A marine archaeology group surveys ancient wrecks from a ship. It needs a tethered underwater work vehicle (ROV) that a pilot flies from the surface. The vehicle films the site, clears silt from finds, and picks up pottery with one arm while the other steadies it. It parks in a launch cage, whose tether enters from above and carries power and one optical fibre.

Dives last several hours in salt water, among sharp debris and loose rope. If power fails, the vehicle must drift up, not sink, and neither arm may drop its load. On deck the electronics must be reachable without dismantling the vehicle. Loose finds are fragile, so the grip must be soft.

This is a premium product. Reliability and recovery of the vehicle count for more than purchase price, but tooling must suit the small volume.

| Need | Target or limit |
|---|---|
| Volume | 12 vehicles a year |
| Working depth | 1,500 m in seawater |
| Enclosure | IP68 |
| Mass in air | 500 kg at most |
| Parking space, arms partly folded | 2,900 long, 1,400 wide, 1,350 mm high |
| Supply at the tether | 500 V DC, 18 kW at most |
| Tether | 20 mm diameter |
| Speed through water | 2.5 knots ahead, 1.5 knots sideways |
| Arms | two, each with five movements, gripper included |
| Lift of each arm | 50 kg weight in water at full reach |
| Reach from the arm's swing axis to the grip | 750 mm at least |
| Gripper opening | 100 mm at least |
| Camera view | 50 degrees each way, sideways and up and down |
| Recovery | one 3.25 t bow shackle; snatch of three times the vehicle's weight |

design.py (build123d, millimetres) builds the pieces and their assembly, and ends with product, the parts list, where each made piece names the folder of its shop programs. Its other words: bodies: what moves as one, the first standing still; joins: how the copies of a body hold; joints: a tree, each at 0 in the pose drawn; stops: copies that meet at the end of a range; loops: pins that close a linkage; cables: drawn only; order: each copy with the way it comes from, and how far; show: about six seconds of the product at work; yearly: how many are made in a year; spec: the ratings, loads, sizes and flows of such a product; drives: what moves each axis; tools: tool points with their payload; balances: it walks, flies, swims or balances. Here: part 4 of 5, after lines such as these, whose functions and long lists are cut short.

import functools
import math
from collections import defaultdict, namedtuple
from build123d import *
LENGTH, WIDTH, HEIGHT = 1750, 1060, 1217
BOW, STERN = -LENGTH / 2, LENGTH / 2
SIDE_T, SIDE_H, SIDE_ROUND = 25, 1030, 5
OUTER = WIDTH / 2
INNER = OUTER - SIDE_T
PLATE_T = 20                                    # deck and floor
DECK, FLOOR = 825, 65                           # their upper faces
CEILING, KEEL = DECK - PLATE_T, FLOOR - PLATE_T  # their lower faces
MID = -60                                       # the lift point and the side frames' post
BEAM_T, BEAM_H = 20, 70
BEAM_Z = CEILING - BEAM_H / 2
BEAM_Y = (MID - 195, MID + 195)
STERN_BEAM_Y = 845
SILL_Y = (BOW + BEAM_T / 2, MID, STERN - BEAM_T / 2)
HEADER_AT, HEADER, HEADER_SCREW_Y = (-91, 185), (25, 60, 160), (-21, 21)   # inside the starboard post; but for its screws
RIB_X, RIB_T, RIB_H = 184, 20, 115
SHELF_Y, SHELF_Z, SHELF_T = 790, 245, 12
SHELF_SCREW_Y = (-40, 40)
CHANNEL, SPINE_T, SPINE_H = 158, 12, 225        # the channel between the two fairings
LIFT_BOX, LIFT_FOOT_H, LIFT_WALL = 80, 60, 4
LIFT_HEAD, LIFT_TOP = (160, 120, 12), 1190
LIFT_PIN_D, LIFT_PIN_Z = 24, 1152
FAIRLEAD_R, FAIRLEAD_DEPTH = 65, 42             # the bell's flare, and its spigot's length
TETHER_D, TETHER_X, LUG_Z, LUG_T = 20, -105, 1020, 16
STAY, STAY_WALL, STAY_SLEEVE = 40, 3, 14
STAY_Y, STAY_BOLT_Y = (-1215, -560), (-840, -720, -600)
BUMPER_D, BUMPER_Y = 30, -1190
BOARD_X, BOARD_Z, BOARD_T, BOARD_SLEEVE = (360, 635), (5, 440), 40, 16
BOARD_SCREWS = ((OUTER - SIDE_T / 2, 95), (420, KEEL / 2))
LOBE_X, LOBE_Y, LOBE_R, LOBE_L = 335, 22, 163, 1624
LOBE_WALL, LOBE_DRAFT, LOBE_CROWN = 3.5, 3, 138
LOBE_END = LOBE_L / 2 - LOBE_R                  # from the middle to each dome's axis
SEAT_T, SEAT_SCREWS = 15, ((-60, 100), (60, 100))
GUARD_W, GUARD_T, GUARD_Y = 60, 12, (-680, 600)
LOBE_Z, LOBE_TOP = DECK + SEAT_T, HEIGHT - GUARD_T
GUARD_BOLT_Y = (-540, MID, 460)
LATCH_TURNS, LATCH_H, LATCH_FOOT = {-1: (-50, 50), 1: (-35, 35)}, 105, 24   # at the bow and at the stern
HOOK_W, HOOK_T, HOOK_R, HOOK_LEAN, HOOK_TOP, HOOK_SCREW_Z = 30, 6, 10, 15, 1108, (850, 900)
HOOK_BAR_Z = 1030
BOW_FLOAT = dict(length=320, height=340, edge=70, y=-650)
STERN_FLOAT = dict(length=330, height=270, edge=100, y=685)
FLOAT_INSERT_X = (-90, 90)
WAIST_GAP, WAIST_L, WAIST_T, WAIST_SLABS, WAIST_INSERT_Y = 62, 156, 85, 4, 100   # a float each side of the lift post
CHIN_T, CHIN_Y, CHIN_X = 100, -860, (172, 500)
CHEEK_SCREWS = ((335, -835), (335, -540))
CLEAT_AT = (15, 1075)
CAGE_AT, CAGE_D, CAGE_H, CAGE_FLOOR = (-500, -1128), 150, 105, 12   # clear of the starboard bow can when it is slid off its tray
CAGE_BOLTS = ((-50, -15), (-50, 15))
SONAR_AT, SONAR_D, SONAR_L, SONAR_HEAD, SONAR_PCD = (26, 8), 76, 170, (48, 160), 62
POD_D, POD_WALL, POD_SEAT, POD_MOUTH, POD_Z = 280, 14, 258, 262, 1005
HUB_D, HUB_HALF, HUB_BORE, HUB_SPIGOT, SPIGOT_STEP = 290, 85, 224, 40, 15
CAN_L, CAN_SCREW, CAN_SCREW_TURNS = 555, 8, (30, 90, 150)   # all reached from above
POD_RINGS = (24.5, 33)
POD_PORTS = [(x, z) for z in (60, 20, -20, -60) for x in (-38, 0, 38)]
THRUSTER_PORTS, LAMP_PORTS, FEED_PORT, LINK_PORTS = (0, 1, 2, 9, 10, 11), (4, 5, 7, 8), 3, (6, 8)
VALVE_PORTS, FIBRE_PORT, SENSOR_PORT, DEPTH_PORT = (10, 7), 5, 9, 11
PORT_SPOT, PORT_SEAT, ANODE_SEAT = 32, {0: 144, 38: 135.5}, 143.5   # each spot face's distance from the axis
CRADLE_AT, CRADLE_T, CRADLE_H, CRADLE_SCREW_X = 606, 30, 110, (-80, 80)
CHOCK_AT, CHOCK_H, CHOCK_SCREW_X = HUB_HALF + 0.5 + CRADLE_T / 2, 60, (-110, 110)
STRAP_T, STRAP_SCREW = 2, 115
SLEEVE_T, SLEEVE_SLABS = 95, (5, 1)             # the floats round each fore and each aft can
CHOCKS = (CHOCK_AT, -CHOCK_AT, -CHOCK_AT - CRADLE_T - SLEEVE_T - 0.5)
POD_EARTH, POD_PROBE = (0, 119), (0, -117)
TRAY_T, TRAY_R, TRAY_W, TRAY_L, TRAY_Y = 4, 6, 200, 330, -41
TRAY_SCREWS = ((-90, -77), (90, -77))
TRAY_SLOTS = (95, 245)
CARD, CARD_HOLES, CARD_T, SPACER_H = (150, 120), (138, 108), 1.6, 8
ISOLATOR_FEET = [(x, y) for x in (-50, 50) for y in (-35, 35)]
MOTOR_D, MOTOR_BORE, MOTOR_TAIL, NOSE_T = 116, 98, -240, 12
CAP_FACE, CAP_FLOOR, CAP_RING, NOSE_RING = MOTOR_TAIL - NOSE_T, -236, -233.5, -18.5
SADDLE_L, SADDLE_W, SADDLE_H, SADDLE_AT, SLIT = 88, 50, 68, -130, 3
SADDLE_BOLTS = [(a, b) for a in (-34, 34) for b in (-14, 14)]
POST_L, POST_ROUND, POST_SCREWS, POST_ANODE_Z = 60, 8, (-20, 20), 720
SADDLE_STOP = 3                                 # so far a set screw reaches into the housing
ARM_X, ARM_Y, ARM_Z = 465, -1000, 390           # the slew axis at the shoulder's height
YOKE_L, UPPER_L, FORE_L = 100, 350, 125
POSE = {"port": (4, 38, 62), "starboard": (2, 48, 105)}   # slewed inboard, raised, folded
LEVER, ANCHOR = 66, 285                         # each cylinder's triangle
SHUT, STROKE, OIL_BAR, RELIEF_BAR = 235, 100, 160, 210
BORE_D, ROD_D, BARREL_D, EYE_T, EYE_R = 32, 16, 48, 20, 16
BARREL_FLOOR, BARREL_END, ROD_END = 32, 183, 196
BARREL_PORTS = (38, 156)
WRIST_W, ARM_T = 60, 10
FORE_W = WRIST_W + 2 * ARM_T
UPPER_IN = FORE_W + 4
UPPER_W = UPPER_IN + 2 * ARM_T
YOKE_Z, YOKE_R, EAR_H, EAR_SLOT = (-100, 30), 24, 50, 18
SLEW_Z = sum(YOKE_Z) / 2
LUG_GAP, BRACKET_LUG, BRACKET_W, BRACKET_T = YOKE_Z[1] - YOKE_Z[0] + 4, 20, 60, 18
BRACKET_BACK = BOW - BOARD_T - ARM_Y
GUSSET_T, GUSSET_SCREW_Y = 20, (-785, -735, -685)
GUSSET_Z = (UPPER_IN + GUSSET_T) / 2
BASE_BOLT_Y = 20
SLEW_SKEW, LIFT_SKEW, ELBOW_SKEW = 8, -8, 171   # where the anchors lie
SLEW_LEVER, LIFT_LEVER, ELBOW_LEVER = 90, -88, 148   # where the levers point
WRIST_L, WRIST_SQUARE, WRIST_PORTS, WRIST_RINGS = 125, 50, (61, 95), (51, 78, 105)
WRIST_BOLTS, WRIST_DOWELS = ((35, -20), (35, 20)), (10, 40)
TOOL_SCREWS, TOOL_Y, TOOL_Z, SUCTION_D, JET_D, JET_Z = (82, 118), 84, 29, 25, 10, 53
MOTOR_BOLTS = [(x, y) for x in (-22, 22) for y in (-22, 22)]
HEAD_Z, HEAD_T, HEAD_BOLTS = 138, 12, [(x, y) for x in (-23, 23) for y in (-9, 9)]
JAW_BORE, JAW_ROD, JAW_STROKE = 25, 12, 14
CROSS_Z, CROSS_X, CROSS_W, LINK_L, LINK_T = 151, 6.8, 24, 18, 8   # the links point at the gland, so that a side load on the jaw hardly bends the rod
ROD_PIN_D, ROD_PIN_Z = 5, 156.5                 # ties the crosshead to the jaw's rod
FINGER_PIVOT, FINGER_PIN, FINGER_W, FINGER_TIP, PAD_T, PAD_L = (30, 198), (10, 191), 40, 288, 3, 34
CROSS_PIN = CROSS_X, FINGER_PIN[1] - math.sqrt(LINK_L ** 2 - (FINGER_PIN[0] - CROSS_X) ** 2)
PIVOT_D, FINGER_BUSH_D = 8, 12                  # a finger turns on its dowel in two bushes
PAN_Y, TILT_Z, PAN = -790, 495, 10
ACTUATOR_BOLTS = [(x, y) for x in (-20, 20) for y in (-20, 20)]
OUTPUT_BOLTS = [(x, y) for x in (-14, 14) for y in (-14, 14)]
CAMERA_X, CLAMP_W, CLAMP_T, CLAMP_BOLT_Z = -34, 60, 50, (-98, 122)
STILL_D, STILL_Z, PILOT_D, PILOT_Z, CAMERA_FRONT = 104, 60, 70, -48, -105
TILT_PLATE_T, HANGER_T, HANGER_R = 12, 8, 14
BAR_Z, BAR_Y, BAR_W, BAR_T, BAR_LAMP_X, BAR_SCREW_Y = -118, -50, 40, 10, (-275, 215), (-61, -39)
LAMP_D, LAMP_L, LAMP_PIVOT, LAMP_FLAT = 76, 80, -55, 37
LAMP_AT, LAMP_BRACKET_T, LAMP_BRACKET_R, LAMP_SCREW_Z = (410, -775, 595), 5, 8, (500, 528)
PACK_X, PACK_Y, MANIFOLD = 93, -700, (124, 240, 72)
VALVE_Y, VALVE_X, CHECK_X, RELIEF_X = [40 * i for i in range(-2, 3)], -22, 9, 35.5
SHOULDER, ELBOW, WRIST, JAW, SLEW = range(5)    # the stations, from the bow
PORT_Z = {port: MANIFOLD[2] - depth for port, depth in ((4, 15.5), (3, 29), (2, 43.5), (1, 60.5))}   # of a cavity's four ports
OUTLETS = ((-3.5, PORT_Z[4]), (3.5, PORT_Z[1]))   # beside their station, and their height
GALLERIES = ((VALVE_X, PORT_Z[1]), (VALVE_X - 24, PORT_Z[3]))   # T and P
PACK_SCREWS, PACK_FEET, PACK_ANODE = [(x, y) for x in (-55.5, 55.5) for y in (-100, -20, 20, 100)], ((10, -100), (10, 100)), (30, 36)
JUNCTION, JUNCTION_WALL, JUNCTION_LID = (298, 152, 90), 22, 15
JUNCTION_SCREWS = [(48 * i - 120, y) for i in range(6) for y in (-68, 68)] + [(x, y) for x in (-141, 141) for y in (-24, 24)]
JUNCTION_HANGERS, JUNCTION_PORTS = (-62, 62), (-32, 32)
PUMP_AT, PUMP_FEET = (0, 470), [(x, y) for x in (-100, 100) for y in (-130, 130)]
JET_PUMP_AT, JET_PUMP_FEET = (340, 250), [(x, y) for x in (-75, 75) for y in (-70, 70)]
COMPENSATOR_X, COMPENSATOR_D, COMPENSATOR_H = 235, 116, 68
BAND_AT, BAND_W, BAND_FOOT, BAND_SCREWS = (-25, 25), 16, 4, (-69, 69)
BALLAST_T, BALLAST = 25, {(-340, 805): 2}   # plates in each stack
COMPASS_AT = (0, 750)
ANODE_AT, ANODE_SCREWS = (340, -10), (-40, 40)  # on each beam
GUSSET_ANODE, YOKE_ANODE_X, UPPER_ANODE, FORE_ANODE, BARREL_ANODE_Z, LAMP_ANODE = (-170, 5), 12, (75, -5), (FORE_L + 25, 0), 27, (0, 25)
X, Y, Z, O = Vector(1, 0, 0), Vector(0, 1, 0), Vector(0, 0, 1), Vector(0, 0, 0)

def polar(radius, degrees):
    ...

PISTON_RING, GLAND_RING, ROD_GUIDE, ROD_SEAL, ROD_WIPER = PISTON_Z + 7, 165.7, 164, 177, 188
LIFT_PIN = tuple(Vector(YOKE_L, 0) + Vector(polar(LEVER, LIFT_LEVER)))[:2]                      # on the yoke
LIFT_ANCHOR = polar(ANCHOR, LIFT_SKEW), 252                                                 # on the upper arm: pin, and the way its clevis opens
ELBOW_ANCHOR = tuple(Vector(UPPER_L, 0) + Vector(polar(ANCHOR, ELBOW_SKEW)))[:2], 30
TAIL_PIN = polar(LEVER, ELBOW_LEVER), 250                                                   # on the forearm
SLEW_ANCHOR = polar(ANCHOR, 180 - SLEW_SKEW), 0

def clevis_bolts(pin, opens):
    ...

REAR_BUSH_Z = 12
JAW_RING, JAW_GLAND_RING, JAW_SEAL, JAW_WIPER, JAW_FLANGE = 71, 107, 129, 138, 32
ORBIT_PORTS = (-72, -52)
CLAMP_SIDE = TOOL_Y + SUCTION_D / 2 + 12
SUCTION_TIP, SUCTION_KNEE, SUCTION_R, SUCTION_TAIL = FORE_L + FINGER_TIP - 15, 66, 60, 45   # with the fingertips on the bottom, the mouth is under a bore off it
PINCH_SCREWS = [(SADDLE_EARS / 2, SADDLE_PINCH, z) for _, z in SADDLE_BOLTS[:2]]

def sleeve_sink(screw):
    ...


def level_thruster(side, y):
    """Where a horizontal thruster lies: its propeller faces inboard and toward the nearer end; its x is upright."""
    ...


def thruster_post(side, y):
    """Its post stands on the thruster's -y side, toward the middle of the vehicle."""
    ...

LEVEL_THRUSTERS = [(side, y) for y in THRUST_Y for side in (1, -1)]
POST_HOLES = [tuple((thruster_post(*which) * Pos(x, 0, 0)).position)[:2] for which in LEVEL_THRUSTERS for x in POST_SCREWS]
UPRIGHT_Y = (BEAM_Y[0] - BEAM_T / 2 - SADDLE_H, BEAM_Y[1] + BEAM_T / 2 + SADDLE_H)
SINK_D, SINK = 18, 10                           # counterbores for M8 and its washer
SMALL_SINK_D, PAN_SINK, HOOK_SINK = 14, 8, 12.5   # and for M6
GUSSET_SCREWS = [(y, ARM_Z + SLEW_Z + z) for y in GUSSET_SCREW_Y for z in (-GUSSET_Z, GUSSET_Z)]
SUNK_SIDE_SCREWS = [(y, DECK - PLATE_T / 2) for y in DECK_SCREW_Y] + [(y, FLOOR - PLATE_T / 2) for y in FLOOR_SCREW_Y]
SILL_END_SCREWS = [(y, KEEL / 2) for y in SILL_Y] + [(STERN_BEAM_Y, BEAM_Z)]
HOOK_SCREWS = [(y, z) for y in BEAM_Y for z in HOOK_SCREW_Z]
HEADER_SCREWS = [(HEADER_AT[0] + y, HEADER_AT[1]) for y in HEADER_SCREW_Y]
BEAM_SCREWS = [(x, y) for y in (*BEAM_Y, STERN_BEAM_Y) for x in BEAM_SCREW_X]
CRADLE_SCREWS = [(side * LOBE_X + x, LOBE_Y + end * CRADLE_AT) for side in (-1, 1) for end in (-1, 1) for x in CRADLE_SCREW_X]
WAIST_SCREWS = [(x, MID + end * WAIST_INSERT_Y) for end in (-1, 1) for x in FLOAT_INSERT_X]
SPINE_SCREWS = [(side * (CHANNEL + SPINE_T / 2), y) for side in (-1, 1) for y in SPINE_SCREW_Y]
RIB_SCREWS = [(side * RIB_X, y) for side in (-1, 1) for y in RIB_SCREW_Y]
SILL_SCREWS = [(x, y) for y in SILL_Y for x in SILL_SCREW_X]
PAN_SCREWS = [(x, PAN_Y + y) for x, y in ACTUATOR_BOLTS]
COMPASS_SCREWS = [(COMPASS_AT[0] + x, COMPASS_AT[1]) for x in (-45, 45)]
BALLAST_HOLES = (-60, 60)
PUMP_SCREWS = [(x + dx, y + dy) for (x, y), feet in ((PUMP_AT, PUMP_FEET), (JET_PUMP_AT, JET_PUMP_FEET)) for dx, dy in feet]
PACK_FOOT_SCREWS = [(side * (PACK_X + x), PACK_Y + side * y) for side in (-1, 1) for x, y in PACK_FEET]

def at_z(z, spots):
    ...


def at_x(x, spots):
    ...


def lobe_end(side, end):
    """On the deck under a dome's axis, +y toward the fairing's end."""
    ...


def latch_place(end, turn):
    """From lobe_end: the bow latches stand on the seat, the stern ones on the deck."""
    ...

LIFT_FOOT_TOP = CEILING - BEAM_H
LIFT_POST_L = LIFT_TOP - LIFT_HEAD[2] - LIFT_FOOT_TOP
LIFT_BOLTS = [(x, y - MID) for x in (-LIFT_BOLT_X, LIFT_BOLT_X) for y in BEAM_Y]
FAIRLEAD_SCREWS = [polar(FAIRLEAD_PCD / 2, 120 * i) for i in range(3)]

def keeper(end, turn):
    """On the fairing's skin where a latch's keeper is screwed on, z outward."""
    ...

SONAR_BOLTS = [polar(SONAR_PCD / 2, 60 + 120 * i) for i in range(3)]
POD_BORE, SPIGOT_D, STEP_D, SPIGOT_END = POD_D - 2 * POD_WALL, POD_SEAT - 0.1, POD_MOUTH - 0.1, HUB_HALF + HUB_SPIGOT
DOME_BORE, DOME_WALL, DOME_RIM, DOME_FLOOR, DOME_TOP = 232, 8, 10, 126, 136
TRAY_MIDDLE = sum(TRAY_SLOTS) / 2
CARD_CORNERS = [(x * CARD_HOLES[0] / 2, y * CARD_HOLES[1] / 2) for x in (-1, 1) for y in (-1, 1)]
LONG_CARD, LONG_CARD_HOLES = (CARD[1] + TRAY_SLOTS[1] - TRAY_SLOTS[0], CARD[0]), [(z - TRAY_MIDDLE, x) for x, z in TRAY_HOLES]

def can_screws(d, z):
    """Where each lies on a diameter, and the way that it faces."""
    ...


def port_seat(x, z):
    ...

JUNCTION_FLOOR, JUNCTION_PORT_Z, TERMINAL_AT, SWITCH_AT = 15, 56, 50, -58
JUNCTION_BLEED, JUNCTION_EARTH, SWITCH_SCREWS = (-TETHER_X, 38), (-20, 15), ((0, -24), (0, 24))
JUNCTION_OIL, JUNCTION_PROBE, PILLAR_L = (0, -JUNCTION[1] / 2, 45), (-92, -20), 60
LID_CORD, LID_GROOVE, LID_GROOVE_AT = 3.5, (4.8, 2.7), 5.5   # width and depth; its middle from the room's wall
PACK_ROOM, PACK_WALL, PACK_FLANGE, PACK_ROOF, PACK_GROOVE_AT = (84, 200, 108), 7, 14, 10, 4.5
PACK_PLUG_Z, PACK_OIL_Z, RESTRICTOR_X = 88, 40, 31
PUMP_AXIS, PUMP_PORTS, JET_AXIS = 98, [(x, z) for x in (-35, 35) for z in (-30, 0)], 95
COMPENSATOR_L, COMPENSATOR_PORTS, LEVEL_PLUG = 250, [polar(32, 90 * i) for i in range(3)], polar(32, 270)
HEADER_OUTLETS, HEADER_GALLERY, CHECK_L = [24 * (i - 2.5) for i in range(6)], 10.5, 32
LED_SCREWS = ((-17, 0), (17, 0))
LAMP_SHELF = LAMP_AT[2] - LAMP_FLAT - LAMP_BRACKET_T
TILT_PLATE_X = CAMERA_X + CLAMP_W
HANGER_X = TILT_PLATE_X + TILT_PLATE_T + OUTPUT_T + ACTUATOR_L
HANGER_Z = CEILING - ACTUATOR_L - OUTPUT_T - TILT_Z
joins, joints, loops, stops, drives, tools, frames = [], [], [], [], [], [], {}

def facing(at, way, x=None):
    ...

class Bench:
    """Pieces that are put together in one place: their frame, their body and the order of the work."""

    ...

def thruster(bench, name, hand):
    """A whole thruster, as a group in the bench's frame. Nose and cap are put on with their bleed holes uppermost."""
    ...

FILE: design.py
def mounted_thruster(bench, name, hand):
    """The thruster is slid into its saddle, where a set screw clocks it and two screws pinch it. Four more hold the saddle on the post or beam at -y."""
    seat, (unit, housing) = bench.on(Pos(0, 0, SADDLE_AT)), thruster(bench, name, hand)
    pair = seat.aside()
    pair.put("Saddle", join=(housing, "clamp"))
    pair.take(unit, Z, 260)
    pair.screws(10, 12, -Y, [(0, SADDLE_STOP - 12 - MOTOR_D / 2, 0)], "set")
    pair.screws(6, 25, X, PINCH_SCREWS)
    seat.take(pair, Z, 260)
    seat.screws(8, 30, -Y, [(x, -SADDLE_H - BEAM_T, z) for x, z in SADDLE_BOLTS])


def cylinder(bench, name, base, eye, pins, ports, on, works):
    """A cylinder between two pins, as a group; its barrel is hinged on the body on, and its rod works the other."""
    base, eye = Vector(base), Vector(eye)
    along, out = (eye - base).normalized(), (eye - base).length - SHUT
    side = pins.cross(along)
    unit, ram = bench.aside(facing(base, along, side if side.dot(ports) > 0 else -side), f"{name} barrel"), f"{name} rod"
    barrel = unit.put("Cylinder barrel")
    unit.put("Eye bush", facing((0, -EYE_T / 2, 0), Y), way=Y, travel=40, join=(barrel, "press"))
    unit.put("Hose elbow", *[facing((BARREL_D / 2 - 1.2, 0, z), X, way) for z, way in zip(BARREL_PORTS, hose_ways(name))], way=X, travel=20)
    unit.anode("Button", (-BARREL_D / 2, 0, BARREL_ANODE_Z), -X)
    cap = unit.aside()
    gland = cap.put("Cylinder gland")
    cap.o_rings(28, 2.5, GLAND_RING, way=-Z)
    cap.put("Guide ring", Pos(0, 0, ROD_GUIDE), way=-Z, travel=20)
    cap.seals("Rod seal 16", ROD_SEAL)
    cap.seals("Wiper 16", ROD_WIPER)
    end = unit.aside(facing((0, 0, SHUT + out), Y, Z), ram)
    rod_eye = end.put("Rod eye")
    end.put("Eye bush", Pos(0, 0, -EYE_T / 2), travel=40, join=(rod_eye, "press"))
    plunger = unit.aside(Pos(0, 0, out), ram)
    plunger.put("Piston rod")
    plunger.take(cap, Z, 170)
    plunger.take(end, Z, 40)
    piston = plunger.put("Piston", way=-Z, travel=40)
    plunger.seals("Piston seal 32", PISTON_RING, way=-Z)
    unit.take(plunger, Z, 170)
    bench.joint(f"{name} anchor", "hinge", on, unit.body, base, pins, range=[-15, 15])
    unit.joint(f"{name} ram", "slide", unit.body, ram, (0, 0, ROD_END), range=[-out, STROKE - out])
    stops.extend([{"joint": f"{name} ram", "at": -out, "between": [piston, barrel]}, {"joint": f"{name} ram", "at": STROKE - out, "between": [piston, gland]}])
    loops.append({"between": [ram, works], "at": bench.point(eye), "axis": bench.way(pins)})
    drives.append({"joint": f"{name} ram", "by": [barrel, piston], "rated": 9600, "peak": 12800, "speed": 25, "brake": True})
    frames[f"{name} cylinder"] = unit
    return unit


def hose_ways(name):
    """Both hoses leave a barrel toward the frame, splayed to pass each other; the elbow's leave sideways, to run down the upper arm."""
    if name.endswith("elbow"):
        return [Y, Y]
    return [Vector(0, *polar(1, (90 if name.endswith("shoulder") else 270) + splay)) for splay in (-15, 15)]


def triangle(length):
    """The angle between lever and anchor at which a cylinder is that long."""
    return math.degrees(math.acos((LEVER ** 2 + ANCHOR ** 2 - length ** 2) / (2 * LEVER * ANCHOR)))


def wrist(bench, arm):
    """Wrist and jaw, as a group."""
    unit, spin, ram = bench.aside(), f"{arm} wrist", f"{arm} jaw piston"
    housing = unit.put("Wrist housing")
    for way in (-Y, Y):
        unit.dowels(8, 16, way, [way * WRIST_W / 2 + Z * s for s in WRIST_DOWELS], housing)
    unit.seals("Rotary seal 35", *WRIST_RINGS, travel=120)
    unit.put("Front wrist bush", Pos(0, 0, WRIST_L), travel=30, join=(housing, "press"))
    unit.put("Rear wrist bush", facing((0, 0, REAR_BUSH_Z), -Z), way=-Z, travel=40, join=(housing, "press"))
    spindle = unit.put("Wrist spindle", travel=140, body=spin)
    unit.put("Spindle circlip", Pos(0, 0, 8.7), way=-Z, travel=20, body=spin)
    motor = [unit.place("Wrist motor"), unit.place("Wrist motor shaft", body=spin)]
    unit.step(motor, -Z, 40)
    unit.screws(5, 16, -Z, at_z(-8, MOTOR_BOLTS))
    unit.put("Hose nipple", *[facing((-22.6, 0, z), -X) for z in ORBIT_PORTS], way=-X, travel=20)
    unit.put("Hose elbow", *[facing((WRIST_W / 2 - 1.2, 0, z), X, -Y) for z in WRIST_PORTS], way=X, travel=20)
    plunger = unit.aside(body=ram)
    piston = plunger.put("Jaw piston")
    plunger.seals("Piston seal 25", JAW_RING, way=-Z)
    unit.take(plunger, Z, 100)
    cap = unit.aside(body=spin)
    gland = cap.put("Jaw gland")
    cap.o_rings(21, 2.5, JAW_GLAND_RING, way=-Z)
    cap.seals("Rod seal 12", JAW_SEAL)
    cap.seals("Wiper 12", JAW_WIPER)
    unit.take(cap, Z, 90)
    hand = unit.on(body=spin)
    head = hand.put("Jaw head", travel=40)
    hand.screws(5, 20, Z, at_z(HEAD_Z + HEAD_T, HEAD_BOLTS))
    linkage = unit.aside(body=ram)
    crosshead = linkage.put("Crosshead")
    for name, turn in (("lower", Rot(0, 0, 0)), ("upper", Rot(0, 0, 180))):
        half, link, finger = linkage.on(turn), f"{arm} {name} link", f"{arm} {name} finger"
        root, knuckle, pivot = [(x, 0, z) for x, z in (CROSS_PIN, FINGER_PIN, FINGER_PIVOT)]
        half.put("Jaw link", facing(Vector(root) - Y * LINK_T / 2, Y, Vector(knuckle) - Vector(root)), travel=30, body=link)
        half.dowels(6, CROSS_W, Y, [root], crosshead)
        padded = half.aside(body=finger)
        copy = padded.put("Jaw finger")
        for way in (-Y, Y):
            padded.put("Finger bush", facing(pivot, way), way=way, travel=30, join=(copy, "press"))
        padded.put("Finger pad", facing((0, 0, FINGER_TIP - 1 - PAD_L / 2), X, Z), way=-X, travel=10, join=(copy, "glue"))
        half.take(padded, X, 50)
        half.on(body=finger).dowels(6, FINGER_W, Y, [knuckle], copy)
        half.joint(link, "hinge", ram, link, root, Y, range=[-10, 10])
        half.joint(finger, "hinge", spin, finger, pivot, Y, range=[0, 42])
        loops.append({"between": [link, finger], "at": half.point(knuckle), "axis": half.way(Y)})
    unit.take(linkage, Z, 80)
    unit.on(body=ram).dowels(ROD_PIN_D, CROSS_W, Y, [(0, 0, ROD_PIN_Z)], crosshead, WRIST_W / 2)
    hand.dowels(PIVOT_D, WRIST_W, Y, [(side * FINGER_PIVOT[0], 0, FINGER_PIVOT[1]) for side in (-1, 1)], head)
    unit.joint(spin, "hinge", unit.body, spin, (0, 0, WRIST_L))
    unit.joint(f"{arm} jaw", "slide", spin, ram, (0, 0, HEAD_Z), range=[0, JAW_STROKE])
    stops.append({"joint": f"{arm} jaw", "at": JAW_STROKE, "between": [piston, gland]})
    drives.extend([{"joint": spin, "by": motor, "rated": 38, "peak": 44, "speed": 120}, {"joint": f"{arm} jaw", "by": [spindle, piston], "rated": 6000, "peak": 6000, "speed": 10}])
    tools.append({"on": copy, "at": unit.point(0, 0, FINGER_TIP - PAD_L / 2), "payload_kg": 50})
    frames[spin] = unit
    return unit


EDGE_ON = Rot(90, 0, 0)                         # a plate drawn in x and y stands in a link's x and z


def clevis_place(pin, opens):
    return Pos(pin) * Rot(0, 0, opens)


def in_link(point, y=0):
    return Vector(point[0], y, point[1])


def manipulator(bench, arm, side):
    """Yoke, upper arm, forearm and wrist with two cylinders, as a group; x forward from the slew axis."""
    slewed, raised, folded = POSE[arm]
    swivel = bench.aside(Rot(0, 0, -side * slewed), f"{arm} yoke")
    upper = swivel.on(Pos(YOKE_L, 0, 0) * Rot(0, -raised, 0), f"{arm} upper arm")
    fore = upper.on(Pos(UPPER_L, 0, 0) * Rot(0, folded, 0), f"{arm} forearm")
    fore.take(wrist(fore.on(Pos(FORE_L, 0, 0) * Rot(0, 90, 0)), arm))
    for hand in (-1, 1):
        cheek = fore.aside()
        plate = cheek.put("Forearm plate", Pos(0, hand * (FORE_W - ARM_T) / 2 + ARM_T / 2, 0) * EDGE_ON)
        cheek.put("Flanged bush", facing((0, hand * FORE_W / 2, 0), hand * Y), way=hand * Y, travel=20, join=(plate, "press"))
        fore.take(cheek, hand * Y, 60)
        fore.screws(8, 20, hand * Y, [(FORE_L + s, hand * FORE_W / 2, z) for s, z in WRIST_BOLTS])
    fore.put("Tail block", EDGE_ON * clevis_place(*TAIL_PIN), way=Z, travel=80)
    for hand in (-1, 1):
        fore.screws(8, 25, hand * Y, [in_link(bolt, hand * FORE_W / 2) for bolt in clevis_bolts(*TAIL_PIN)])
        fore.anode("Button", in_link(FORE_ANODE, hand * FORE_W / 2), hand * Y)
    fore.put("Tool clamp", way=Y, travel=30)
    fore.screws(6, 20, Y, [(s, FORE_W / 2 + 12, 0) for s in TOOL_SCREWS], "washer")
    middle = sum(TOOL_SCREWS) / 2
    if side > 0:
        fore.put("Suction tube", Pos(0, TOOL_Y, TOOL_Z), way=-X, travel=300)
        fore.put("Jet lance", facing((SUCTION_KNEE, TOOL_Y, JET_Z), X), way=X, travel=300)
        fore.screws(6, 16, Y, [(middle, TOOL_Y + JET_D / 2 + 16, JET_Z)], "set")
    else:
        fore.put("Arm camera", facing((TOOL_SCREWS[0] - 50, TOOL_Y, TOOL_Z), X), way=X, travel=120)
    fore.screws(6, 12, Y, [(middle, CLAMP_SIDE, TOOL_Z)], "set")
    fork = upper.aside()
    fork.put("Upper arm plate", Pos(0, -UPPER_IN / 2, 0) * EDGE_ON)
    fork.put("Clevis block", *[EDGE_ON * clevis_place(*anchor) for anchor in (LIFT_ANCHOR, ELBOW_ANCHOR)], way=Y, travel=20)
    fork.put("Upper arm plate", Pos(0, UPPER_W / 2, 0) * EDGE_ON, way=Y, travel=20)
    for hand in (-1, 1):
        fork.screws(8, 25, hand * Y, [in_link(bolt, hand * UPPER_W / 2) for anchor in (LIFT_ANCHOR, ELBOW_ANCHOR) for bolt in clevis_bolts(*anchor)])
        fork.anode("Button", in_link(UPPER_ANODE, hand * UPPER_W / 2), hand * Y)
    knuckle = swivel.aside()
    copy = knuckle.put("Port yoke" if side > 0 else "Starboard yoke")
    for at, way in (((0, 0, YOKE_Z[1]), Z), ((0, 0, YOKE_Z[0]), -Z), ((YOKE_L, FORE_W / 2, 0), Y), ((YOKE_L, -FORE_W / 2, 0), -Y)):
        knuckle.put("Flanged bush", facing(at, way), way=way, travel=20, join=(copy, "press"))
    knuckle.anode("Button", (YOKE_ANODE_X, side * YOKE_R, SLEW_Z), side * Y)
    root = Bench(swivel.at, swivel.body, fork.steps)
    root.take(knuckle, -X, 150)
    fork.pin("long", O, side * Y)
    lift = cylinder(upper, f"{arm} shoulder", in_link(LIFT_ANCHOR[0]), upper.local(swivel.point(in_link(LIFT_PIN))), Y, -Z, upper.body, swivel.body)
    fork.take(lift, -Z, 90)
    fork.pin("long", in_link(LIFT_ANCHOR[0]), side * Y)
    root.pin("short", in_link(LIFT_PIN), side * Y)
    upper.take(fork, -X, 200)
    upper.pin("long", (UPPER_L, 0, 0), -Y)
    bend = cylinder(upper, f"{arm} elbow", in_link(ELBOW_ANCHOR[0]), upper.local(fore.point(in_link(TAIL_PIN[0]))), Y, Z, upper.body, fore.body)
    upper.take(bend, in_link(polar(1, 100)), 90)
    upper.pin("long", in_link(ELBOW_ANCHOR[0]), side * Y)
    fore.pin("short", in_link(TAIL_PIN[0]), side * Y)
    least, most = math.ceil(triangle(SHUT)), math.floor(triangle(SHUT + STROKE))
    slew, shoulder, elbow = 180 - SLEW_SKEW - SLEW_LEVER - slewed, LIFT_SKEW - LIFT_LEVER + raised, ELBOW_SKEW - ELBOW_LEVER + folded
    upper.joint(f"{arm} shoulder", "hinge", swivel.body, upper.body, O, -Y, range=[least - shoulder, most - shoulder])
    fore.joint(f"{arm} elbow", "hinge", upper.body, fore.body, O, -Y, range=[elbow - most, elbow - least])
    swivel.joint(f"{arm} slew", "hinge", "frame", swivel.body, (0, 0, SLEW_Z), side * Z, range=[least - slew, most - slew])
    frames.update({swivel.body: swivel, upper.body: upper, fore.body: fore})
    return swivel


def arm_frame(side):
    return Pos(side * ARM_X, ARM_Y, ARM_Z) * Rot(0, 0, -90)


def arm_backing(bench, arm, side):
    """Gussets, anchor and slew cylinder, as a group that lies against a side frame."""
    level = Pos(0, 0, SLEW_Z) * Rot(90 + 90 * side, 0, 0)
    unit = bench.aside(arm_frame(side) * level)
    unit.put("Arm gusset", Pos(0, 0, -GUSSET_Z))
    unit.put("Clevis block", clevis_place(*SLEW_ANCHOR), travel=20)
    unit.put("Arm gusset", Pos(0, 0, GUSSET_Z), travel=20)
    for way in (-Z, Z):
        unit.screws(8, 35, way, [Vector(bolt) + way * (UPPER_IN / 2 + GUSSET_T) for bolt in clevis_bolts(*SLEW_ANCHOR)])
        unit.anode("Button", Vector(GUSSET_ANODE) + way * (UPPER_IN / 2 + GUSSET_T), way)
    slew = cylinder(unit, f"{arm} slew", SLEW_ANCHOR[0], polar(LEVER, SLEW_LEVER + POSE[arm][0]), Z, -Y, "frame", f"{arm} yoke")
    unit.take(slew, X, 300)
    unit.pin("anchor", SLEW_ANCHOR[0], -side * Z)
    return unit


def fit_arm(bench, arm, side):
    bench.put("Arm board", Pos(side * ARM_X, BOW - BOARD_T / 2, 0) * Rot(0, 0, 90 - 90 * side), way=-Y, travel=200)
    bench.screws(8, 60, -Y, [(side * x, BOW - BOARD_T, z) for x, z in BOARD_SCREWS], "washer")
    base = bench.on(arm_frame(side))
    bolts = [(y, SLEW_Z + z) for y in (-BASE_BOLT_Y, BASE_BOLT_Y) for z in (-GUSSET_Z, GUSSET_Z)]
    base.put("Board sleeve", *[facing(at, -X) for at in at_x(-BRACKET_BACK, bolts)], way=X, travel=60)
    base.put("Slew bracket", Pos(0, 0, SLEW_Z), way=X, travel=150)
    base.screws(10, 80, X, at_x(BRACKET_T - BRACKET_BACK, bolts))
    swivel = manipulator(base, arm, side)
    base.take(swivel, X, 200)
    base.pin("slew", (0, 0, SLEW_Z), Z)
    Bench(swivel.at, swivel.body, base.steps).pin("ear", (0, -side * LEVER, SLEW_Z), Z)


def lamp(bench, name, pivot):
    """A lamp that looks forward, standing on its flat at pivot; the caller adds its screw from beneath."""
    unit = bench.aside(facing(Vector(pivot) + Z * LAMP_FLAT + Y * LAMP_PIVOT, -Y, X))
    unit.put("Lamp body")
    unit.put("LED module", travel=40)
    unit.screws(3, 10, Z, at_z(-25, LED_SCREWS))
    unit.o_rings(59.5, 2.5, -5)
    unit.put("Lamp window", travel=20)
    unit.put("Lamp bezel", travel=30)
    unit.put("Lamp connector", facing((0, 0, -LAMP_L), -Z), way=-Z, travel=30)
    unit.anode("Button", (*LAMP_ANODE, -LAMP_L), -Z)
    bench.take(unit, Z, 20)
    frames[name] = unit


def camera_head(bench):
    """Under the pan actuator, which is already on the deck."""
    pan = bench.on(Pos(0, PAN_Y, TILT_Z) * Rot(0, 0, PAN), "camera pan")
    pan.put("Tilt hanger", way=-Z, travel=30)
    pan.screws(5, 16, -Z, at_z(HANGER_Z - HANGER_T, OUTPUT_BOLTS))
    head = pan.aside(body="camera tilt")
    at = facing((HANGER_X, 0, 0), -X, Z)
    by = [head.place("Rotator case", at, pan.body), head.place("Rotator output", at)]
    head.step(by, X, 0)
    head.put("Tilt plate", Pos(TILT_PLATE_X, 0, 0), way=-X, travel=20)
    head.screws(5, 12, -X, at_x(TILT_PLATE_X + 6, OUTPUT_BOLTS))
    head.put("Lamp bar", Pos(0, BAR_Y, BAR_Z), way=-Z, travel=20)
    head.screws(6, 25, -Z, [(TILT_PLATE_X + TILT_PLATE_T / 2, y, BAR_Z - BAR_T) for y in BAR_SCREW_Y])
    clamp = head.put("Camera clamp", Pos(CAMERA_X, 0, 0), way=-X, travel=40)
    for name, z in (("Still camera", STILL_Z), ("Pilot camera", PILOT_Z)):
        head.put(name, facing((CAMERA_X, CAMERA_FRONT, z), -Y, X), way=-Y, travel=230, join=(clamp, "clamp"))
    head.screws(8, 130, -X, [(CAMERA_X - CLAMP_W, 0, z) for z in CLAMP_BOLT_Z], "washer")
    for name, x in zip(("starboard", "port"), BAR_LAMP_X):
        lamp(head, f"lower {name} lamp", (x, BAR_Y, BAR_Z))
    head.screws(8, 25, -Z, [(x, BAR_Y, BAR_Z - BAR_T) for x in BAR_LAMP_X])
    pan.take(head, -Z, 300)
    pan.screws(6, 20, X, at_x(HANGER_X + HANGER_T, ACTUATOR_BOLTS))
    pan.joint("pan", "hinge", "frame", pan.body, (0, 0, HANGER_Z), Z, range=[-60 - PAN, 60 - PAN])
    pan.joint("tilt", "hinge", pan.body, head.body, (TILT_PLATE_X + TILT_PLATE_T, 0, 0), -X, range=[-60, 60])
    drives.append({"joint": "tilt", "by": by, "rated": 20, "peak": 30, "speed": 20, "brake": True})
    frames.update({pan.body: pan, head.body: head})


def pod_place(side):
    return facing((side * LOBE_X, LOBE_Y, POD_Z), -Y, X)


def board(bench, name, screws):
    bench.put("Board spacer", *[Pos(screw) for screw in screws], travel=20)
    bench.put(name, Pos(0, 0, SPACER_H), travel=20)
    bench.screws(3, 6, Z, at_z(SPACER_H + CARD_T, screws))


def bought_module(bench, name, feet):
    bench.put(name, travel=20)
    bench.screws(3, 8, Z, at_z(3, feet))


def pod(bench, name, side, fore, aft, fittings):
    """A closed pod on its cradles, as a group; fore and aft are what its two trays carry, fittings what differs from a 24 V connector in its ports."""
    unit = bench.aside(pod_place(side))
    unit.put("Pod hub")
    for kind in dict.fromkeys(kinds := [fittings.get(k, "Bulkhead connector") for k in range(len(POD_PORTS))]):
        unit.put(kind, *[facing(port_seat(*port), -Y, X) for port, fitted in zip(POD_PORTS, kinds) if fitted == kind], way=-Y, travel=30)
    unit.anode("Disc", (0, ANODE_SEAT, 0), Y)
    unit.earth((*POD_EARTH, SPIGOT_END))
    for turn, load, slabs in zip((Rot(0, 0, 0), Rot(0, 180, 0)), (fore, aft), SLEEVE_SLABS):
        end = unit.on(turn)
        end.o_rings(252, 3.5, *[HUB_HALF + z for z in POD_RINGS])
        end.put("Leak probe", Pos(*POD_PROBE, SPIGOT_END), travel=20)
        end.screws(4, 12, Z, [(*POD_PROBE, SPIGOT_END + 4)])
        shelf = end.aside(Pos(0, 0, SPIGOT_END))
        shelf.put("Pod tray")
        for item, z in zip(load, TRAY_SLOTS):
            if item == "Fuse board":
                board(shelf.on(facing((0, TRAY_Y, TRAY_MIDDLE), Y, Z)), item, LONG_CARD_HOLES)
            elif item == "Bus isolator":
                bought_module(shelf.on(facing((0, TRAY_Y - TRAY_T, TRAY_MIDDLE), -Y, X)), item, ISOLATOR_FEET)
            else:
                (board if item.endswith("board") else bought_module)(shelf.on(facing((0, TRAY_Y, z), Y, X)), item, CARD_CORNERS)
        end.take(shelf, Z, 30)
        end.screws(5, 12, Z, at_z(SPIGOT_END + TRAY_T, TRAY_SCREWS))
        can = end.aside(Pos(0, 0, HUB_HALF))
        can.put("Pod tube")
        sleeve = can.aside(Pos(0, 0, CHOCK_AT + (CRADLE_T + SLEEVE_T) / 2 + 0.25 - HUB_HALF))
        lid, lower, upper = sleeve.aside(), [], []
        for half, kind, row in ((sleeve, "Pod float", lower), (lid, "Pod float lid", upper)):
            for k in range(slabs):
                row.append(half.put(kind, Pos(0, 0, k * SLEEVE_T), travel=20, join=row and (row[-1], "glue")))
        sleeve.take(lid, Y, 60)
        for k in range(0, slabs, 3):
            sleeve.put("Float band", Pos(0, 0, k * SLEEVE_T), travel=slabs * SLEEVE_T, join=(lower[k], "glue"))
        can.take(sleeve, Z, 560)
        dome = can.aside(Pos(0, 0, CAN_L))
        dome.put("Pod dome")
        dome.o_rings(252, 3.5, *[-z for z in POD_RINGS], way=-Z)
        dome.put("Vent valve", Pos(0, 0, DOME_TOP), travel=20)
        can.take(dome, Z, 60)
        for at, way in can_screws(POD_D, CAN_L - CAN_SCREW):
            can.screws(6, 16, way, [at], "bond")
        end.take(can, Z, 400)
        for at, way in can_screws(POD_D, HUB_HALF + CAN_SCREW):
            end.screws(6, 16, way, [at], "bond")
    for z in (-CRADLE_AT, CRADLE_AT):
        unit.put("Pod cradle", Pos(0, 0, z), way=-Y, travel=80)
        unit.put("Pod strap", Pos(0, 0, z), way=Y, travel=290)
        for hand in (-1, 1):
            unit.screws(6, 20, hand * X, [(hand * (POD_D / 2 + STRAP_T), -STRAP_SCREW, z)], "button")
    frames[name] = unit
    return unit


def pod_chocks(bench, side):
    bed = bench.on(pod_place(side))
    bed.put("Pod chock", *[Pos(0, 0, z) for z in CHOCKS], way=Y, travel=400)
    bed.screws(6, 80, Y, [(x, DECK - POD_Z + CHOCK_H, z) for x in CHOCK_SCREW_X for z in CHOCKS], "washer")


def valve_pack(bench, arm, side):
    """Its outlets face outboard; its hoses from the pump, and its cover's lead and hose, come from aft."""
    turn = Rot(0, 0, 90 - 90 * side)
    unit = bench.aside(Pos(side * PACK_X, PACK_Y, FLOOR) * turn)
    wide, long, high = MANIFOLD
    unit.put("Valve manifold")
    unit.put("Pilot check", *[Pos(CHECK_X, y, high) * Rot(0, 0, 30) for y in VALVE_Y], travel=80)
    unit.put("Relief valve", *[Pos(RELIEF_X, y + 2 * dy, high) for y in VALVE_Y for dy, _ in OUTLETS], travel=60)
    unit.put("Solenoid valve", *[Pos(VALVE_X, y, high) for y in VALVE_Y], travel=80)
    unit.put("Restrictor", *[facing((RESTRICTOR_X, side * VALVE_Y[k] + dy, z), X) for k in (SHOULDER, ELBOW, SLEW) for dy, z in OUTLETS], way=X, travel=50)
    unit.put("Hose nipple", *[facing((wide / 2, y + dy, z), X) for y in VALVE_Y for dy, z in OUTLETS], way=X, travel=20)
    for name, port in (("Gallery plug", 2), ("Flow regulator", 3)):
        unit.put(name, *[facing((-wide / 2, y, PORT_Z[port]), -X) for y in VALVE_Y], way=-X, travel=40)
    unit.anode("Disc", (PACK_ANODE[0], long / 2, PACK_ANODE[1]), Y)
    for name, end in (("Hose nipple", side), ("Gallery plug", -side)):
        unit.put(name, *[facing((x, end * long / 2, z), end * Y) for x, z in GALLERIES], way=end * Y, travel=20)
    unit.put("Cover O-ring", Pos(0, 0, high - LID_GROOVE[1] + LID_CORD / 2), travel=120)
    cover = unit.aside(Pos(0, 0, high) * turn)
    cover.put("Valve cover")
    cover.put("Valve connector", facing((0, long / 2, PACK_PLUG_Z), Y), way=Y, travel=30)
    cover.put("Hose nipple", facing((0, long / 2, PACK_OIL_Z), Y), way=Y, travel=20)
    cover.put("Gallery plug", Pos(0, 0, PACK_ROOM[2] + PACK_ROOF), travel=20)
    unit.take(cover, Z, 120)
    unit.screws(5, 25, Z, at_z(high + PACK_FLANGE, PACK_SCREWS), "washer")
    frames.update({f"{arm} valves": unit, f"{arm} cover": cover})
    return unit

def junction_box(bench):
    unit = bench.aside(Pos(0, MID, LIFT_FOOT_TOP - LIFT_FOOT_H) * Rot(180, 0, 0))
    long, _, high = JUNCTION
    unit.put("Junction box")
    unit.put("Terminal block", Pos(TERMINAL_AT, 0, JUNCTION_FLOOR), travel=90)
    unit.screws(4, 12, Z, [(TERMINAL_AT + dx, 0, JUNCTION_FLOOR + 5) for dx in (-45, 45)])
    unit.put("Pump switch", Pos(SWITCH_AT, 0, JUNCTION_FLOOR), travel=90)
    unit.screws(4, 12, Z, [(SWITCH_AT, y, JUNCTION_FLOOR + 5) for _, y in SWITCH_SCREWS])
    unit.put("Tether gland", facing((TETHER_X, 0, 0), -Z), way=-Z, travel=30)
    for side in (-1, 1):
        for y, kind in zip(JUNCTION_PORTS, ("Feed" if side > 0 else "Fibre", "Pump")):
            unit.put(f"{kind} connector", facing((side * long / 2, y, JUNCTION_PORT_Z), side * X), way=side * X, travel=30)
    unit.put("Box compensator", facing(JUNCTION_OIL, -Y), way=-Y, travel=30)
    unit.put("Probe pillar", Pos(*JUNCTION_PROBE, JUNCTION_FLOOR), travel=90)
    unit.put("Leak probe", Pos(*JUNCTION_PROBE, JUNCTION_FLOOR + PILLAR_L), travel=20)
    unit.screws(4, 12, Z, [(*JUNCTION_PROBE, JUNCTION_FLOOR + PILLAR_L + 4)])
    unit.put("Gallery plug", facing((*JUNCTION_BLEED, 0), -Z), way=-Z, travel=20)
    unit.earth((*JUNCTION_EARTH, JUNCTION_FLOOR), high)
    unit.put("Lid O-ring", Pos(0, 0, high - LID_GROOVE[1] + LID_CORD / 2), travel=20)
    unit.put("Junction lid", Pos(0, 0, high), travel=20)
    unit.screws(6, 30, Z, at_z(high + JUNCTION_LID, JUNCTION_SCREWS), "washer")
    frames["junction"] = unit
    return unit


def lift_frame(bench):
    """TIG-welded, with the junction box hung under it."""
    unit = bench.aside(Pos(0, MID, 0))
    foot = unit.put("Lift foot", Pos(0, 0, LIFT_FOOT_TOP - LIFT_FOOT_H / 2))
    post = unit.put("Lift post", Pos(0, 0, LIFT_FOOT_TOP), travel=20, join=(foot, "weld"))
    unit.put("Tether lug", Pos(TETHER_X, 0, LUG_Z - LUG_T), travel=200, join=(post, "weld"))
    unit.put("Lift pin", facing((0, 0, LIFT_PIN_Z), X), way=X, travel=100, join=(post, "weld"))
    unit.put("Lift head", Pos(0, 0, LIFT_FOOT_TOP + LIFT_POST_L), travel=20, join=(post, "weld"))
    unit.put("Tether grip", Pos(TETHER_X, 0, LUG_Z), travel=200)
    unit.put("Fairlead", Pos(TETHER_X, 0, LIFT_TOP), travel=50)
    for x, y in FAIRLEAD_SCREWS:
        unit.screws(5, 25, -Z, [(TETHER_X + x, y, LIFT_TOP - LIFT_HEAD[2])], beyond=FAIRLEAD_DEPTH)
    unit.take(junction_box(bench), -Z, 60)
    unit.screws(8, 16, Z, [(0, y, LIFT_FOOT_TOP - LIFT_FOOT_H + LIFT_WALL) for y in JUNCTION_HANGERS], beyond=LIFT_FOOT_H)
    return unit


def lower_frame(bench):
    """The floor with all that stands on it."""
    floor = bench.put("Floor", Pos(0, 0, FLOOR))
    bench.put("Post sleeve", *[facing(at, -Z) for at in at_z(KEEL, POST_HOLES)], way=-Z, travel=30, join=(floor, "press"))
    bench.put("Sill", *[Pos(0, y, KEEL / 2) for y in SILL_Y], way=-Z, travel=20)
    bench.screws(8, 40, Z, at_z(FLOOR, SILL_SCREWS), "washer")
    bench.put("Floor rib", *[Pos(side * RIB_X, 0, FLOOR) for side in (1, -1)], travel=20)
    bench.screws(8, 45, -Z, at_z(KEEL, RIB_SCREWS), "washer")
    for arm, side in ARMS:
        bench.take(valve_pack(bench, arm, side), Z, 200)
    bench.screws(8, 35, -Z, at_z(KEEL, PACK_FOOT_SCREWS), "washer")
    pump = frames["pump"] = bench.aside(Pos(*PUMP_AT, FLOOR))
    pump.put("Hydraulic pack")
    pump.put("Hose nipple", *[facing((x, -200, PUMP_AXIS + z), -Y) for x, z in PUMP_PORTS + [(0, 55)]], way=-Y, travel=20)
    bench.take(pump, Z, 200)
    bench.put("Jet pump", Pos(*JET_PUMP_AT, FLOOR), travel=200)
    bench.screws(8, 30, Z, at_z(FLOOR + 10, PUMP_SCREWS))
    for (x, y), plates in BALLAST.items():
        for k in range(plates):
            bench.put("Ballast", Pos(x, y, FLOOR + k * BALLAST_T), travel=200)
        bench.screws(8, plates * BALLAST_T + PLATE_T, Z, [(x + dx, y, FLOOR + plates * BALLAST_T) for dx in BALLAST_HOLES])
    bench.put("Compensator shelf", Pos(0, SHELF_Y, SHELF_Z), travel=30)
    bench.screws(8, 35, Z, [(side * RIB_X, SHELF_Y + y, SHELF_Z + SHELF_T) for side in (-1, 1) for y in SHELF_SCREW_Y], "button")
    for name, side in ARMS:
        seat = bench.on(facing((side * COMPENSATOR_X, SHELF_Y, SHELF_Z + SHELF_T + COMPENSATOR_H), -side * X, -side * Y))
        unit = frames[f"{name} compensator"] = seat.aside()
        body = unit.put("Compensator")
        for k, port in enumerate(COMPENSATOR_PORTS):
            unit.put("Gallery plug" if side > 0 and k < 2 else "Hose nipple", Pos(*port, COMPENSATOR_L / 2), travel=20)
        unit.put("Band clamp", *[Pos(0, 0, z) for z in BAND_AT], way=-Z, travel=170, join=(body, "clamp"))
        seat.take(unit, Y, 150)
        seat.screws(6, 16, Y, [(x, BAND_FOOT - COMPENSATOR_H, z) for x in BAND_SCREWS for z in BAND_AT])


def deck_group(bench):
    """The deck with all that stands on it and hangs from it."""
    unit = bench.aside()
    deck = unit.put("Deck", Pos(0, 0, DECK))
    unit.put("Post sleeve", *[Pos(at) for at in at_z(DECK, POST_HOLES)], travel=30, join=(deck, "press"))
    unit.put("Lift beam", *[Pos(0, y, BEAM_Z) for y in BEAM_Y], way=-Z, travel=20)
    unit.put("Stern beam", Pos(0, STERN_BEAM_Y, BEAM_Z), way=-Z, travel=20)
    unit.screws(8, 30, Z, at_z(DECK - SINK, BEAM_SCREWS), "washer")
    anodes = [Vector(ANODE_AT[0], y + BEAM_T / 2, BEAM_Z + ANODE_AT[1]) for y in BEAM_Y]
    unit.put("Anode", *[facing(at, Y, X) for at in anodes], way=Y, travel=20)
    unit.screws(8, 30, Y, [at + Vector(dx, 18) for at in anodes for dx in ANODE_SCREWS])
    unit.anode("Disc", (ANODE_AT[0], STERN_BEAM_Y - BEAM_T / 2, BEAM_Z + ANODE_AT[1]), -Y)
    for name, y, out, hand in zip(("fore", "aft"), UPRIGHT_Y, (-1, 1), ("Right", "Left")):
        mounted_thruster(unit.on(facing((0, y, BEAM_Z - SADDLE_AT), Z, out * X)), f"{name} vertical thruster", hand)
    unit.take(lift_frame(unit), -Z, 560)
    unit.screws(10, 25, -Z, [(x, MID + y, LIFT_FOOT_TOP - LIFT_WALL) for x, y in LIFT_BOLTS], beyond=LIFT_FOOT_H)
    at = facing((0, PAN_Y, CEILING), -Z, -X)
    by = [unit.place("Rotator case", at), unit.place("Rotator output", at * Rot(0, 0, -PAN), "camera pan")]
    unit.step(by, -Z, 20)
    drives.append({"joint": "pan", "by": by, "rated": 20, "peak": 30, "speed": 20, "brake": True})
    unit.screws(6, 25, Z, at_z(DECK - PAN_SINK, PAN_SCREWS), "washer")
    unit.put("Compass", facing((*COMPASS_AT, CEILING), -Z, X), way=-Z, travel=20)
    unit.screws(6, 25, -Z, at_z(CEILING - 8, COMPASS_SCREWS))
    for side in (1, -1):
        unit.put("Spine", Pos(side * (CHANNEL + SPINE_T / 2), 0, DECK), way=side * X, travel=400)
    unit.screws(6, 40, -Z, at_z(CEILING, SPINE_SCREWS), "washer")
    for name, end in (("Bow seat", -1), ("Stern seat", 1)):
        unit.put(name, *[lobe_end(side, end) for side in (1, -1)], travel=400)
    unit.screws(6, 35, Z, [(lobe_end(side, end) * Pos(*screw, SEAT_T)).position for side in (1, -1) for end in (-1, 1) for screw in SEAT_SCREWS], "washer")
    unit.put("Thruster post", *[thruster_post(*which) for which in LEVEL_THRUSTERS], way=-Z, travel=20)
    unit.screws(8, 30, Z, at_z(DECK - sleeve_sink(8), POST_HOLES))
    for which in LEVEL_THRUSTERS:
        unit.on(thruster_post(*which)).anode("Disc", (0, -BEAM_T / 2, POST_ANODE_Z), -Y)
    for _, side in ARMS:
        pod_chocks(unit, side)
    power = dict.fromkeys(THRUSTER_PORTS, "Power connector") | dict.fromkeys(LAMP_PORTS, "Lamp connector") | {FEED_PORT: "Feed connector", LINK_PORTS[0]: "Link connector"}
    control = dict.fromkeys(VALVE_PORTS, "Valve connector") | {FIBRE_PORT: "Fibre connector", LINK_PORTS[1]: "Link connector", DEPTH_PORT: "Depth sensor"}
    unit.take(pod(unit, "power pod", 1, ["Fuse board", "Bus isolator"], ["Converter", "Output board"], power), Z, 450)
    unit.take(pod(unit, "control pod", -1, ["Output board"] * 2, ["Control board", "Multiplexer"], control), Z, 450)
    unit.screws(8, 45, -Z, at_z(CEILING, CRADLE_SCREWS), "washer")
    floats(unit)
    for side, y in LEVEL_THRUSTERS:
        name = f"{'port' if side > 0 else 'starboard'} {'stern' if y > 0 else 'bow'} thruster"
        mounted_thruster(unit.on(level_thruster(side, y)), name, "Right" if side * y > 0 else "Left")
    camera_head(unit)
    return unit


def floats(bench):
    for name, block, turn in (("Bow float", BOW_FLOAT, 180), ("Stern float", STERN_FLOAT, 0)):
        unit = bench.aside(Pos(0, block["y"], DECK) * Rot(0, 0, turn))
        copy = unit.put(name)
        unit.put("Float insert", *[Pos(x, 0, 0) for x in FLOAT_INSERT_X], way=-Z, travel=50, join=(copy, "glue"))
        if block is BOW_FLOAT:
            unit.put("Strop cleat", facing((-CLEAT_AT[0], block["length"] / 2, CLEAT_AT[1] - DECK - 10), Y, -X), way=Y, travel=10, join=(copy, "glue"))
        bench.take(unit, Z, 400)
    for turn in (0, 180):
        unit = bench.aside(Pos(0, MID, DECK) * Rot(0, 0, turn))
        last = unit.put("Waist float")
        unit.put("Float insert", *[Pos(x, WAIST_INSERT_Y, 0) for x in FLOAT_INSERT_X], way=-Z, travel=50, join=(last, "glue"))
        for k in range(1, WAIST_SLABS):
            last = unit.put("Waist float", Pos(0, 0, k * WAIST_T), travel=20, join=(last, "glue"))
        bench.take(unit, Z, 400)
    bench.screws(8, 45, -Z, at_z(CEILING, WAIST_SCREWS + [(x, STERN_FLOAT["y"]) for x in FLOAT_INSERT_X]), "washer")
    low = CEILING - CHIN_T
    bench.put("Cheek float", *[Pos(0, 0, low + CHIN_T / 2) * Rot(0, turn, 0) for turn in (0, 180)], way=-Z, travel=15)
    chin = [(x, BOW_FLOAT["y"]) for x in FLOAT_INSERT_X]
    cheeks = [(side * x, y) for side in (1, -1) for x, y in CHEEK_SCREWS]
    bench.put("Chin float", Pos(0, 0, low + CHIN_T / 2), way=-Z, travel=150)
    bench.put("Float washer", *[Pos(x, y, low - 2) for x, y in chin + cheeks], way=-Z, travel=10)
    bench.screws(8, 150, -Z, at_z(low - 2, chin))
    bench.screws(8, 120, -Z, at_z(low - 2, cheeks))


def oil_header(bench):
    unit, (thick, _, high) = bench.aside(Pos(-INNER, *HEADER_AT)), HEADER
    unit.put("Oil header")
    unit.put("Oil check valve", *[facing((thick, 0, z), X) for z in HEADER_OUTLETS], way=X, travel=20)
    for name, way in (("Hose nipple", Z), ("Gallery plug", -Z)):
        unit.put(name, facing(X * HEADER_GALLERY + way * high / 2, way), way=way, travel=20)
    frames["header"] = unit
    return unit


def side_group(bench, name, side):
    """A side frame with the arm's backing and the upper lamp; the starboard one carries the oil header too."""
    unit = bench.aside()
    plate = unit.put(f"{name.capitalize()} side frame", Pos(side * INNER, 0, 0))
    unit.put("Arm sleeve", *[facing(at, side * X) for at in at_x(side * OUTER, GUSSET_SCREWS)], way=side * X, travel=35, join=(plate, "press"))
    unit.take(arm_backing(unit, name, side), -side * X, 30)
    unit.screws(10, 35, side * X, at_x(side * (OUTER - sleeve_sink(10)), GUSSET_SCREWS))
    if side < 0:
        unit.take(oil_header(unit), X, 30)
        unit.screws(6, 30, -X, at_x(HOOK_SINK - OUTER, HEADER_SCREWS), "washer")
    x, y, z = LAMP_AT
    unit.put("Lamp bracket", Pos(side * INNER, y, 0) * Rot(0, 0, 90 - 90 * side), way=-side * X, travel=20)
    unit.screws(8, 25, -side * X, [(side * (INNER - LAMP_BRACKET_T), y, z) for z in LAMP_SCREW_Z])
    lamp(unit, f"upper {name} lamp", (side * x, y, z - LAMP_FLAT))
    unit.screws(8, 20, -Z, [(side * x, y, LAMP_SHELF)])
    return unit


def bumper_group(bench):
    """TIG-welded, with the sonar on the starboard stay."""
    unit, z = bench.aside(), SIDE_H - STAY / 2
    tube = unit.put("Bumper", facing((0, BUMPER_Y, z), X))
    for side in (1, -1):
        stay = unit.put("Bumper stay", Pos(side * (OUTER + STAY / 2), 0, z), way=side * X, travel=60, join=(tube, "weld"))
        unit.put("Stay sleeve", *[facing((side * OUTER, y, z), side * X) for y in STAY_BOLT_Y], way=side * X, travel=60, join=(stay, "weld"))
    cage = unit.aside(Pos(*CAGE_AT, SIDE_H))
    cage.put("Sonar cage")
    cage.put("Sonar", Pos(SONAR_AT), way=-Z, travel=180)
    cage.screws(5, 20, Z, [(SONAR_AT[0] + x, SONAR_AT[1] + y, CAGE_FLOOR) for x, y in SONAR_BOLTS], "washer")
    unit.take(cage, Z, 250)
    bolts = [(CAGE_AT[0] + x, CAGE_AT[1] + y) for x, y in CAGE_BOLTS]
    unit.screws(6, 25, Z, at_z(SIDE_H + CAGE_FLOOR, bolts), "washer")
    unit.nuts(6, -Z, at_z(SIDE_H - STAY_WALL, bolts), travel=STAY)
    return unit


def fairing_group(bench):
    """Both fairings under the TIG-welded top guard."""
    unit = bench.aside()
    rails = [unit.put("Guard rail", Pos(LOBE_X, 0, LOBE_TOP))]
    bars = [unit.put("Guard bar", Pos(0, y - math.copysign(GUARD_W / 2, y), LOBE_TOP), travel=20) for y in GUARD_Y]
    rails.append(unit.put("Guard rail", Pos(-LOBE_X, 0, LOBE_TOP), travel=20))
    joins.extend([bar, rail, "weld"] for bar in bars for rail in rails)
    for side in (1, -1):
        shell = unit.aside(Pos(side * LOBE_X, LOBE_Y, LOBE_Z))
        shell.put("Fairing")
        for end in (-1, 1):
            for turn in LATCH_TURNS[end]:
                skin = shell.on(keeper(end, turn))
                latch = keeper(end, turn).inverse() * Pos(0, end * LOBE_END, -SEAT_T) * Rot(0, 0, 90 - 90 * end) * latch_place(end, turn)
                skin.put("Fairing latch", latch, travel=20)
                skin.screws(5, 16, Z, [(0, 0, 3)], "button")
                skin.nuts(5, -Z, [(0, 0, -LOBE_WALL - 0.04)])
        unit.take(shell, -Z, 30)
    bolts = [(side * LOBE_X, y) for side in (1, -1) for y in GUARD_BOLT_Y]
    unit.screws(6, 25, Z, at_z(HEIGHT, bolts), "button")
    unit.nuts(6, -Z, at_z(LOBE_TOP - LOBE_WALL, bolts))
    return unit


def hook_frame(bench, side):
    """TIG-welded."""
    unit = bench.aside(Pos(side * INNER, MID, 0) * Rot(0, 0, 90 - 90 * side))
    bar = unit.put("Hook bar", facing((-HOOK_T, 0, HOOK_BAR_Z), X, Y))
    unit.put("Fairing hook", *[Pos(0, y - MID, 0) for y in BEAM_Y], way=X, travel=40, join=(bar, "weld"))
    return unit


ARMS = (("port", 1), ("starboard", -1))


def vehicle():
    bench = Bench()
    lower_frame(bench)
    bench.take(deck_group(bench), Z, 400)
    bench.screws(8, 30, -Z, at_z(KEEL + sleeve_sink(8), POST_HOLES))
    for name, side in ARMS:
        out = side * X
        bench.take(side_group(bench, name, side), out, 250)
        bench.screws(8, 45, out, at_x(side * (OUTER - SINK), SUNK_SIDE_SCREWS), "washer")
        bench.screws(8, 45, out, at_x(side * OUTER, SILL_END_SCREWS), "washer")
        bench.screws(12, 45, out, [(side * OUTER, y, BEAM_Z) for y in BEAM_Y], "washer")
    for name, side in ARMS:
        fit_arm(bench, name, side)
    bench.take(fairing_group(bench), Z, 420)
    bench.screws(6, 16, Z, [(lobe_end(side, end) * latch_place(end, turn) * Pos(LATCH_FOOT, 0, 4)).position for side in (1, -1) for end in (-1, 1) for turn in LATCH_TURNS[end]])
    for _, side in ARMS:
        bench.take(hook_frame(bench, side), Z, 300)
        bench.screws(6, 20, side * X, at_x(side * (OUTER - HOOK_SINK), HOOK_SCREWS), "washer")
    bench.take(bumper_group(bench), -Y, 400)
    for _, side in ARMS:
        bench.screws(8, 60, side * X, [(side * (OUTER + STAY), y, SIDE_H - STAY / 2) for y in STAY_BOLT_Y])
    return bench.steps


order = vehicle()

# Rails:
#   500 V DC, floating, 36 A at most, since the control board trims the thrusters: from the transformer-rectifier in the tether cage, which the ship feeds at 3 kV, through 200 m of tether
#     (2 x 10 mm2: 0.69 ohm, 25 V lost at 18 kW) to the terminal block. The stop button and its contactors are in the surface cabinet, and with
#     the cage's insulation monitor they cut this rail and every drive.
#   500 V: terminal block -> its fuses -> pump switch -> hydraulic pack (4.5 A) and jet pump (3 A). Both are off until their 48 V input is on.
#   500 V: terminal block -> on two contacts a pole, the fuse board in the port pod (30 A, 80 uF) -> converter (1.8 A) and six thrusters.
#     Each thruster has its own drive board and Hall sensors. It draws 4.5 A at most, so that it gives its peak torque only below half speed,
#     and it coasts down before it reverses, so that nothing is fed back.
#   Drives' 24 V, 2 A: a converter output of its own, which returns on the 500 V minus -> fuse board, a fuse and a 1000 V diode for each
#     thruster (0.2 A) -> in the thruster's lead.
#   48 V, 12 A: converter -> output board 1 -> four lamps (1.6 A each); by the link -> output boards 2 and 3 -> ten valves (0.3 A a coil); from
#     channel 11 of each, by the fibre lead's contacts, one input of the pump switch; from channel 12 of the port arm's, the jet pump's diverter.
#     Every channel is switched on its live side behind a fuse of its own, 3 A for a lamp and 1 A for a coil, which the converter's 12 A clear.
#   24 V, 6 A: converter -> bus isolator, and by the link -> control board and multiplexer -> pan and tilt actuators (1 A each, limited to 1.4,
#     2 A fuses), three cameras, sonar and compass (1 A fuses) and depth sensor: 3.6 A, and 4.4 with both actuators stalled. The potentiometers,
#     probes and level switches have a 5 V supply of their own, through resistors, and the compass has a port of its own.
#   48 V and 24 V share a return that is isolated from the 500 V rail and tied to earth. No metal joins the two sides.
#   Earth: the tether's screen -> terminal block -> a core in every 500 V lead and in the fibre lead -> a lug of its own in the junction box,
#     each pod hub, each thruster cap and each thruster housing. Screws on bare seats carry it on to each nose, pod tube and dome.
#   Fibre: tether -> splice holder -> fibre connectors -> multiplexer -> control board. Without telemetry the boards stop the thrusters and
#     both pumps, and centre the valves.
#   RS-485: control board (terminated, biased) -> three output boards -> bus isolator (terminated) -> one isolated pair to each drive board.
#   Leak probes: two in each pod, side by side, and one in the junction box -> the control board's three inputs, those of the port pod by the link
#     and that of the box by the fibre lead. Each of the three compensators has a level switch -> an input of its own.
#   Oil, 160 bar: hydraulic pack -> P of both valve packs -> a flow regulator before each valve (1.2 l/min for a cylinder, 0.4 for a wrist,
#     0.23 for a jaw) -> two hoses to each cylinder, wrist motor and jaw -> T. Pilot checks hold the load, each line has a relief valve behind them,
#     and one-way restrictors meter the oil out of the cylinders, so that a load comes down no faster than it goes up.
#   Oil, 0.7 bar: starboard compensator -> tank and both valve covers; port compensator -> header -> a check valve and a hose for each thruster.
#     The junction box has a compensator of its own, and shares no oil.
LEAD, HOSE, OIL, POWER, EARTH = "black rubber", "#23262b rubber", "#3d6fb0 rubber", "#e8641c rubber", "green and yellow plastic"
FRAME, RISER_X = Bench(), 365
PORT_BIGHT, STARBOARD_BIGHT, TILT_BIGHT = 130, 60, 60   # the depths of the camera head's service loops
cables = []


def run(d, finish, *stretches, bend=3.5):
    """A cable along (bench, point, point, ...) stretches; corners on one body are rounded, and it hangs free from one body to the next."""
    lines = []
    for bench, *points in stretches:
        if not lines or lines[-1][0] != bench.body:
            lines.append((bench.body, []))
        lines[-1][1].extend(Vector(bench.point(point)) for point in points)
    through = []
    for body, points in lines:
        ways = [(b - a).normalized() for a, b in zip(points, points[1:])]
        marks = [(points[0], ways[0])]
        for corner, before, after in zip(points[1:], ways, ways[1:]):
            half = math.acos(max(-1, min(1, before.dot(after)))) / 2
            if half > 0.02:
                leg, radius = bend * d * math.tan(half), bend * d
                middle = corner + (after - before).normalized() * (radius / math.cos(half) - radius)
                marks += [(corner - before * leg, before), (middle, (before + after).normalized()), (corner + after * leg, after)]
        marks.append((points[-1], ways[-1]))
        through += [[body, tuple(at), tuple(way)] for (at, way), (last, _) in zip(marks, [(Vector(9e9), 0)] + marks) if (at - last).length > 1]
    cables.append({"d": d, "finish": finish, "through": through})


def plug(side, port):
    """The x and y of a pod's plug, at which its lead drops through the deck."""
    x, z = POD_PORTS[port]
    return side * LOBE_X + x, LOBE_Y - z


def drop(side, port, z, *onward):
    return (FRAME, (*plug(side, port), POD_Z + port_seat(*POD_PORTS[port]).Y - 50), (*plug(side, port), z), *onward)


def tail(name, leg=22):
    return (frames[name], (0, 0, CAP_FACE - 50 - leg), (0, 0, CAP_FACE - 50))


def lamp_tail(name, leg=40):
    return (frames[name], (0, 0, -LAMP_L - 50 - leg), (0, 0, -LAMP_L - 50))
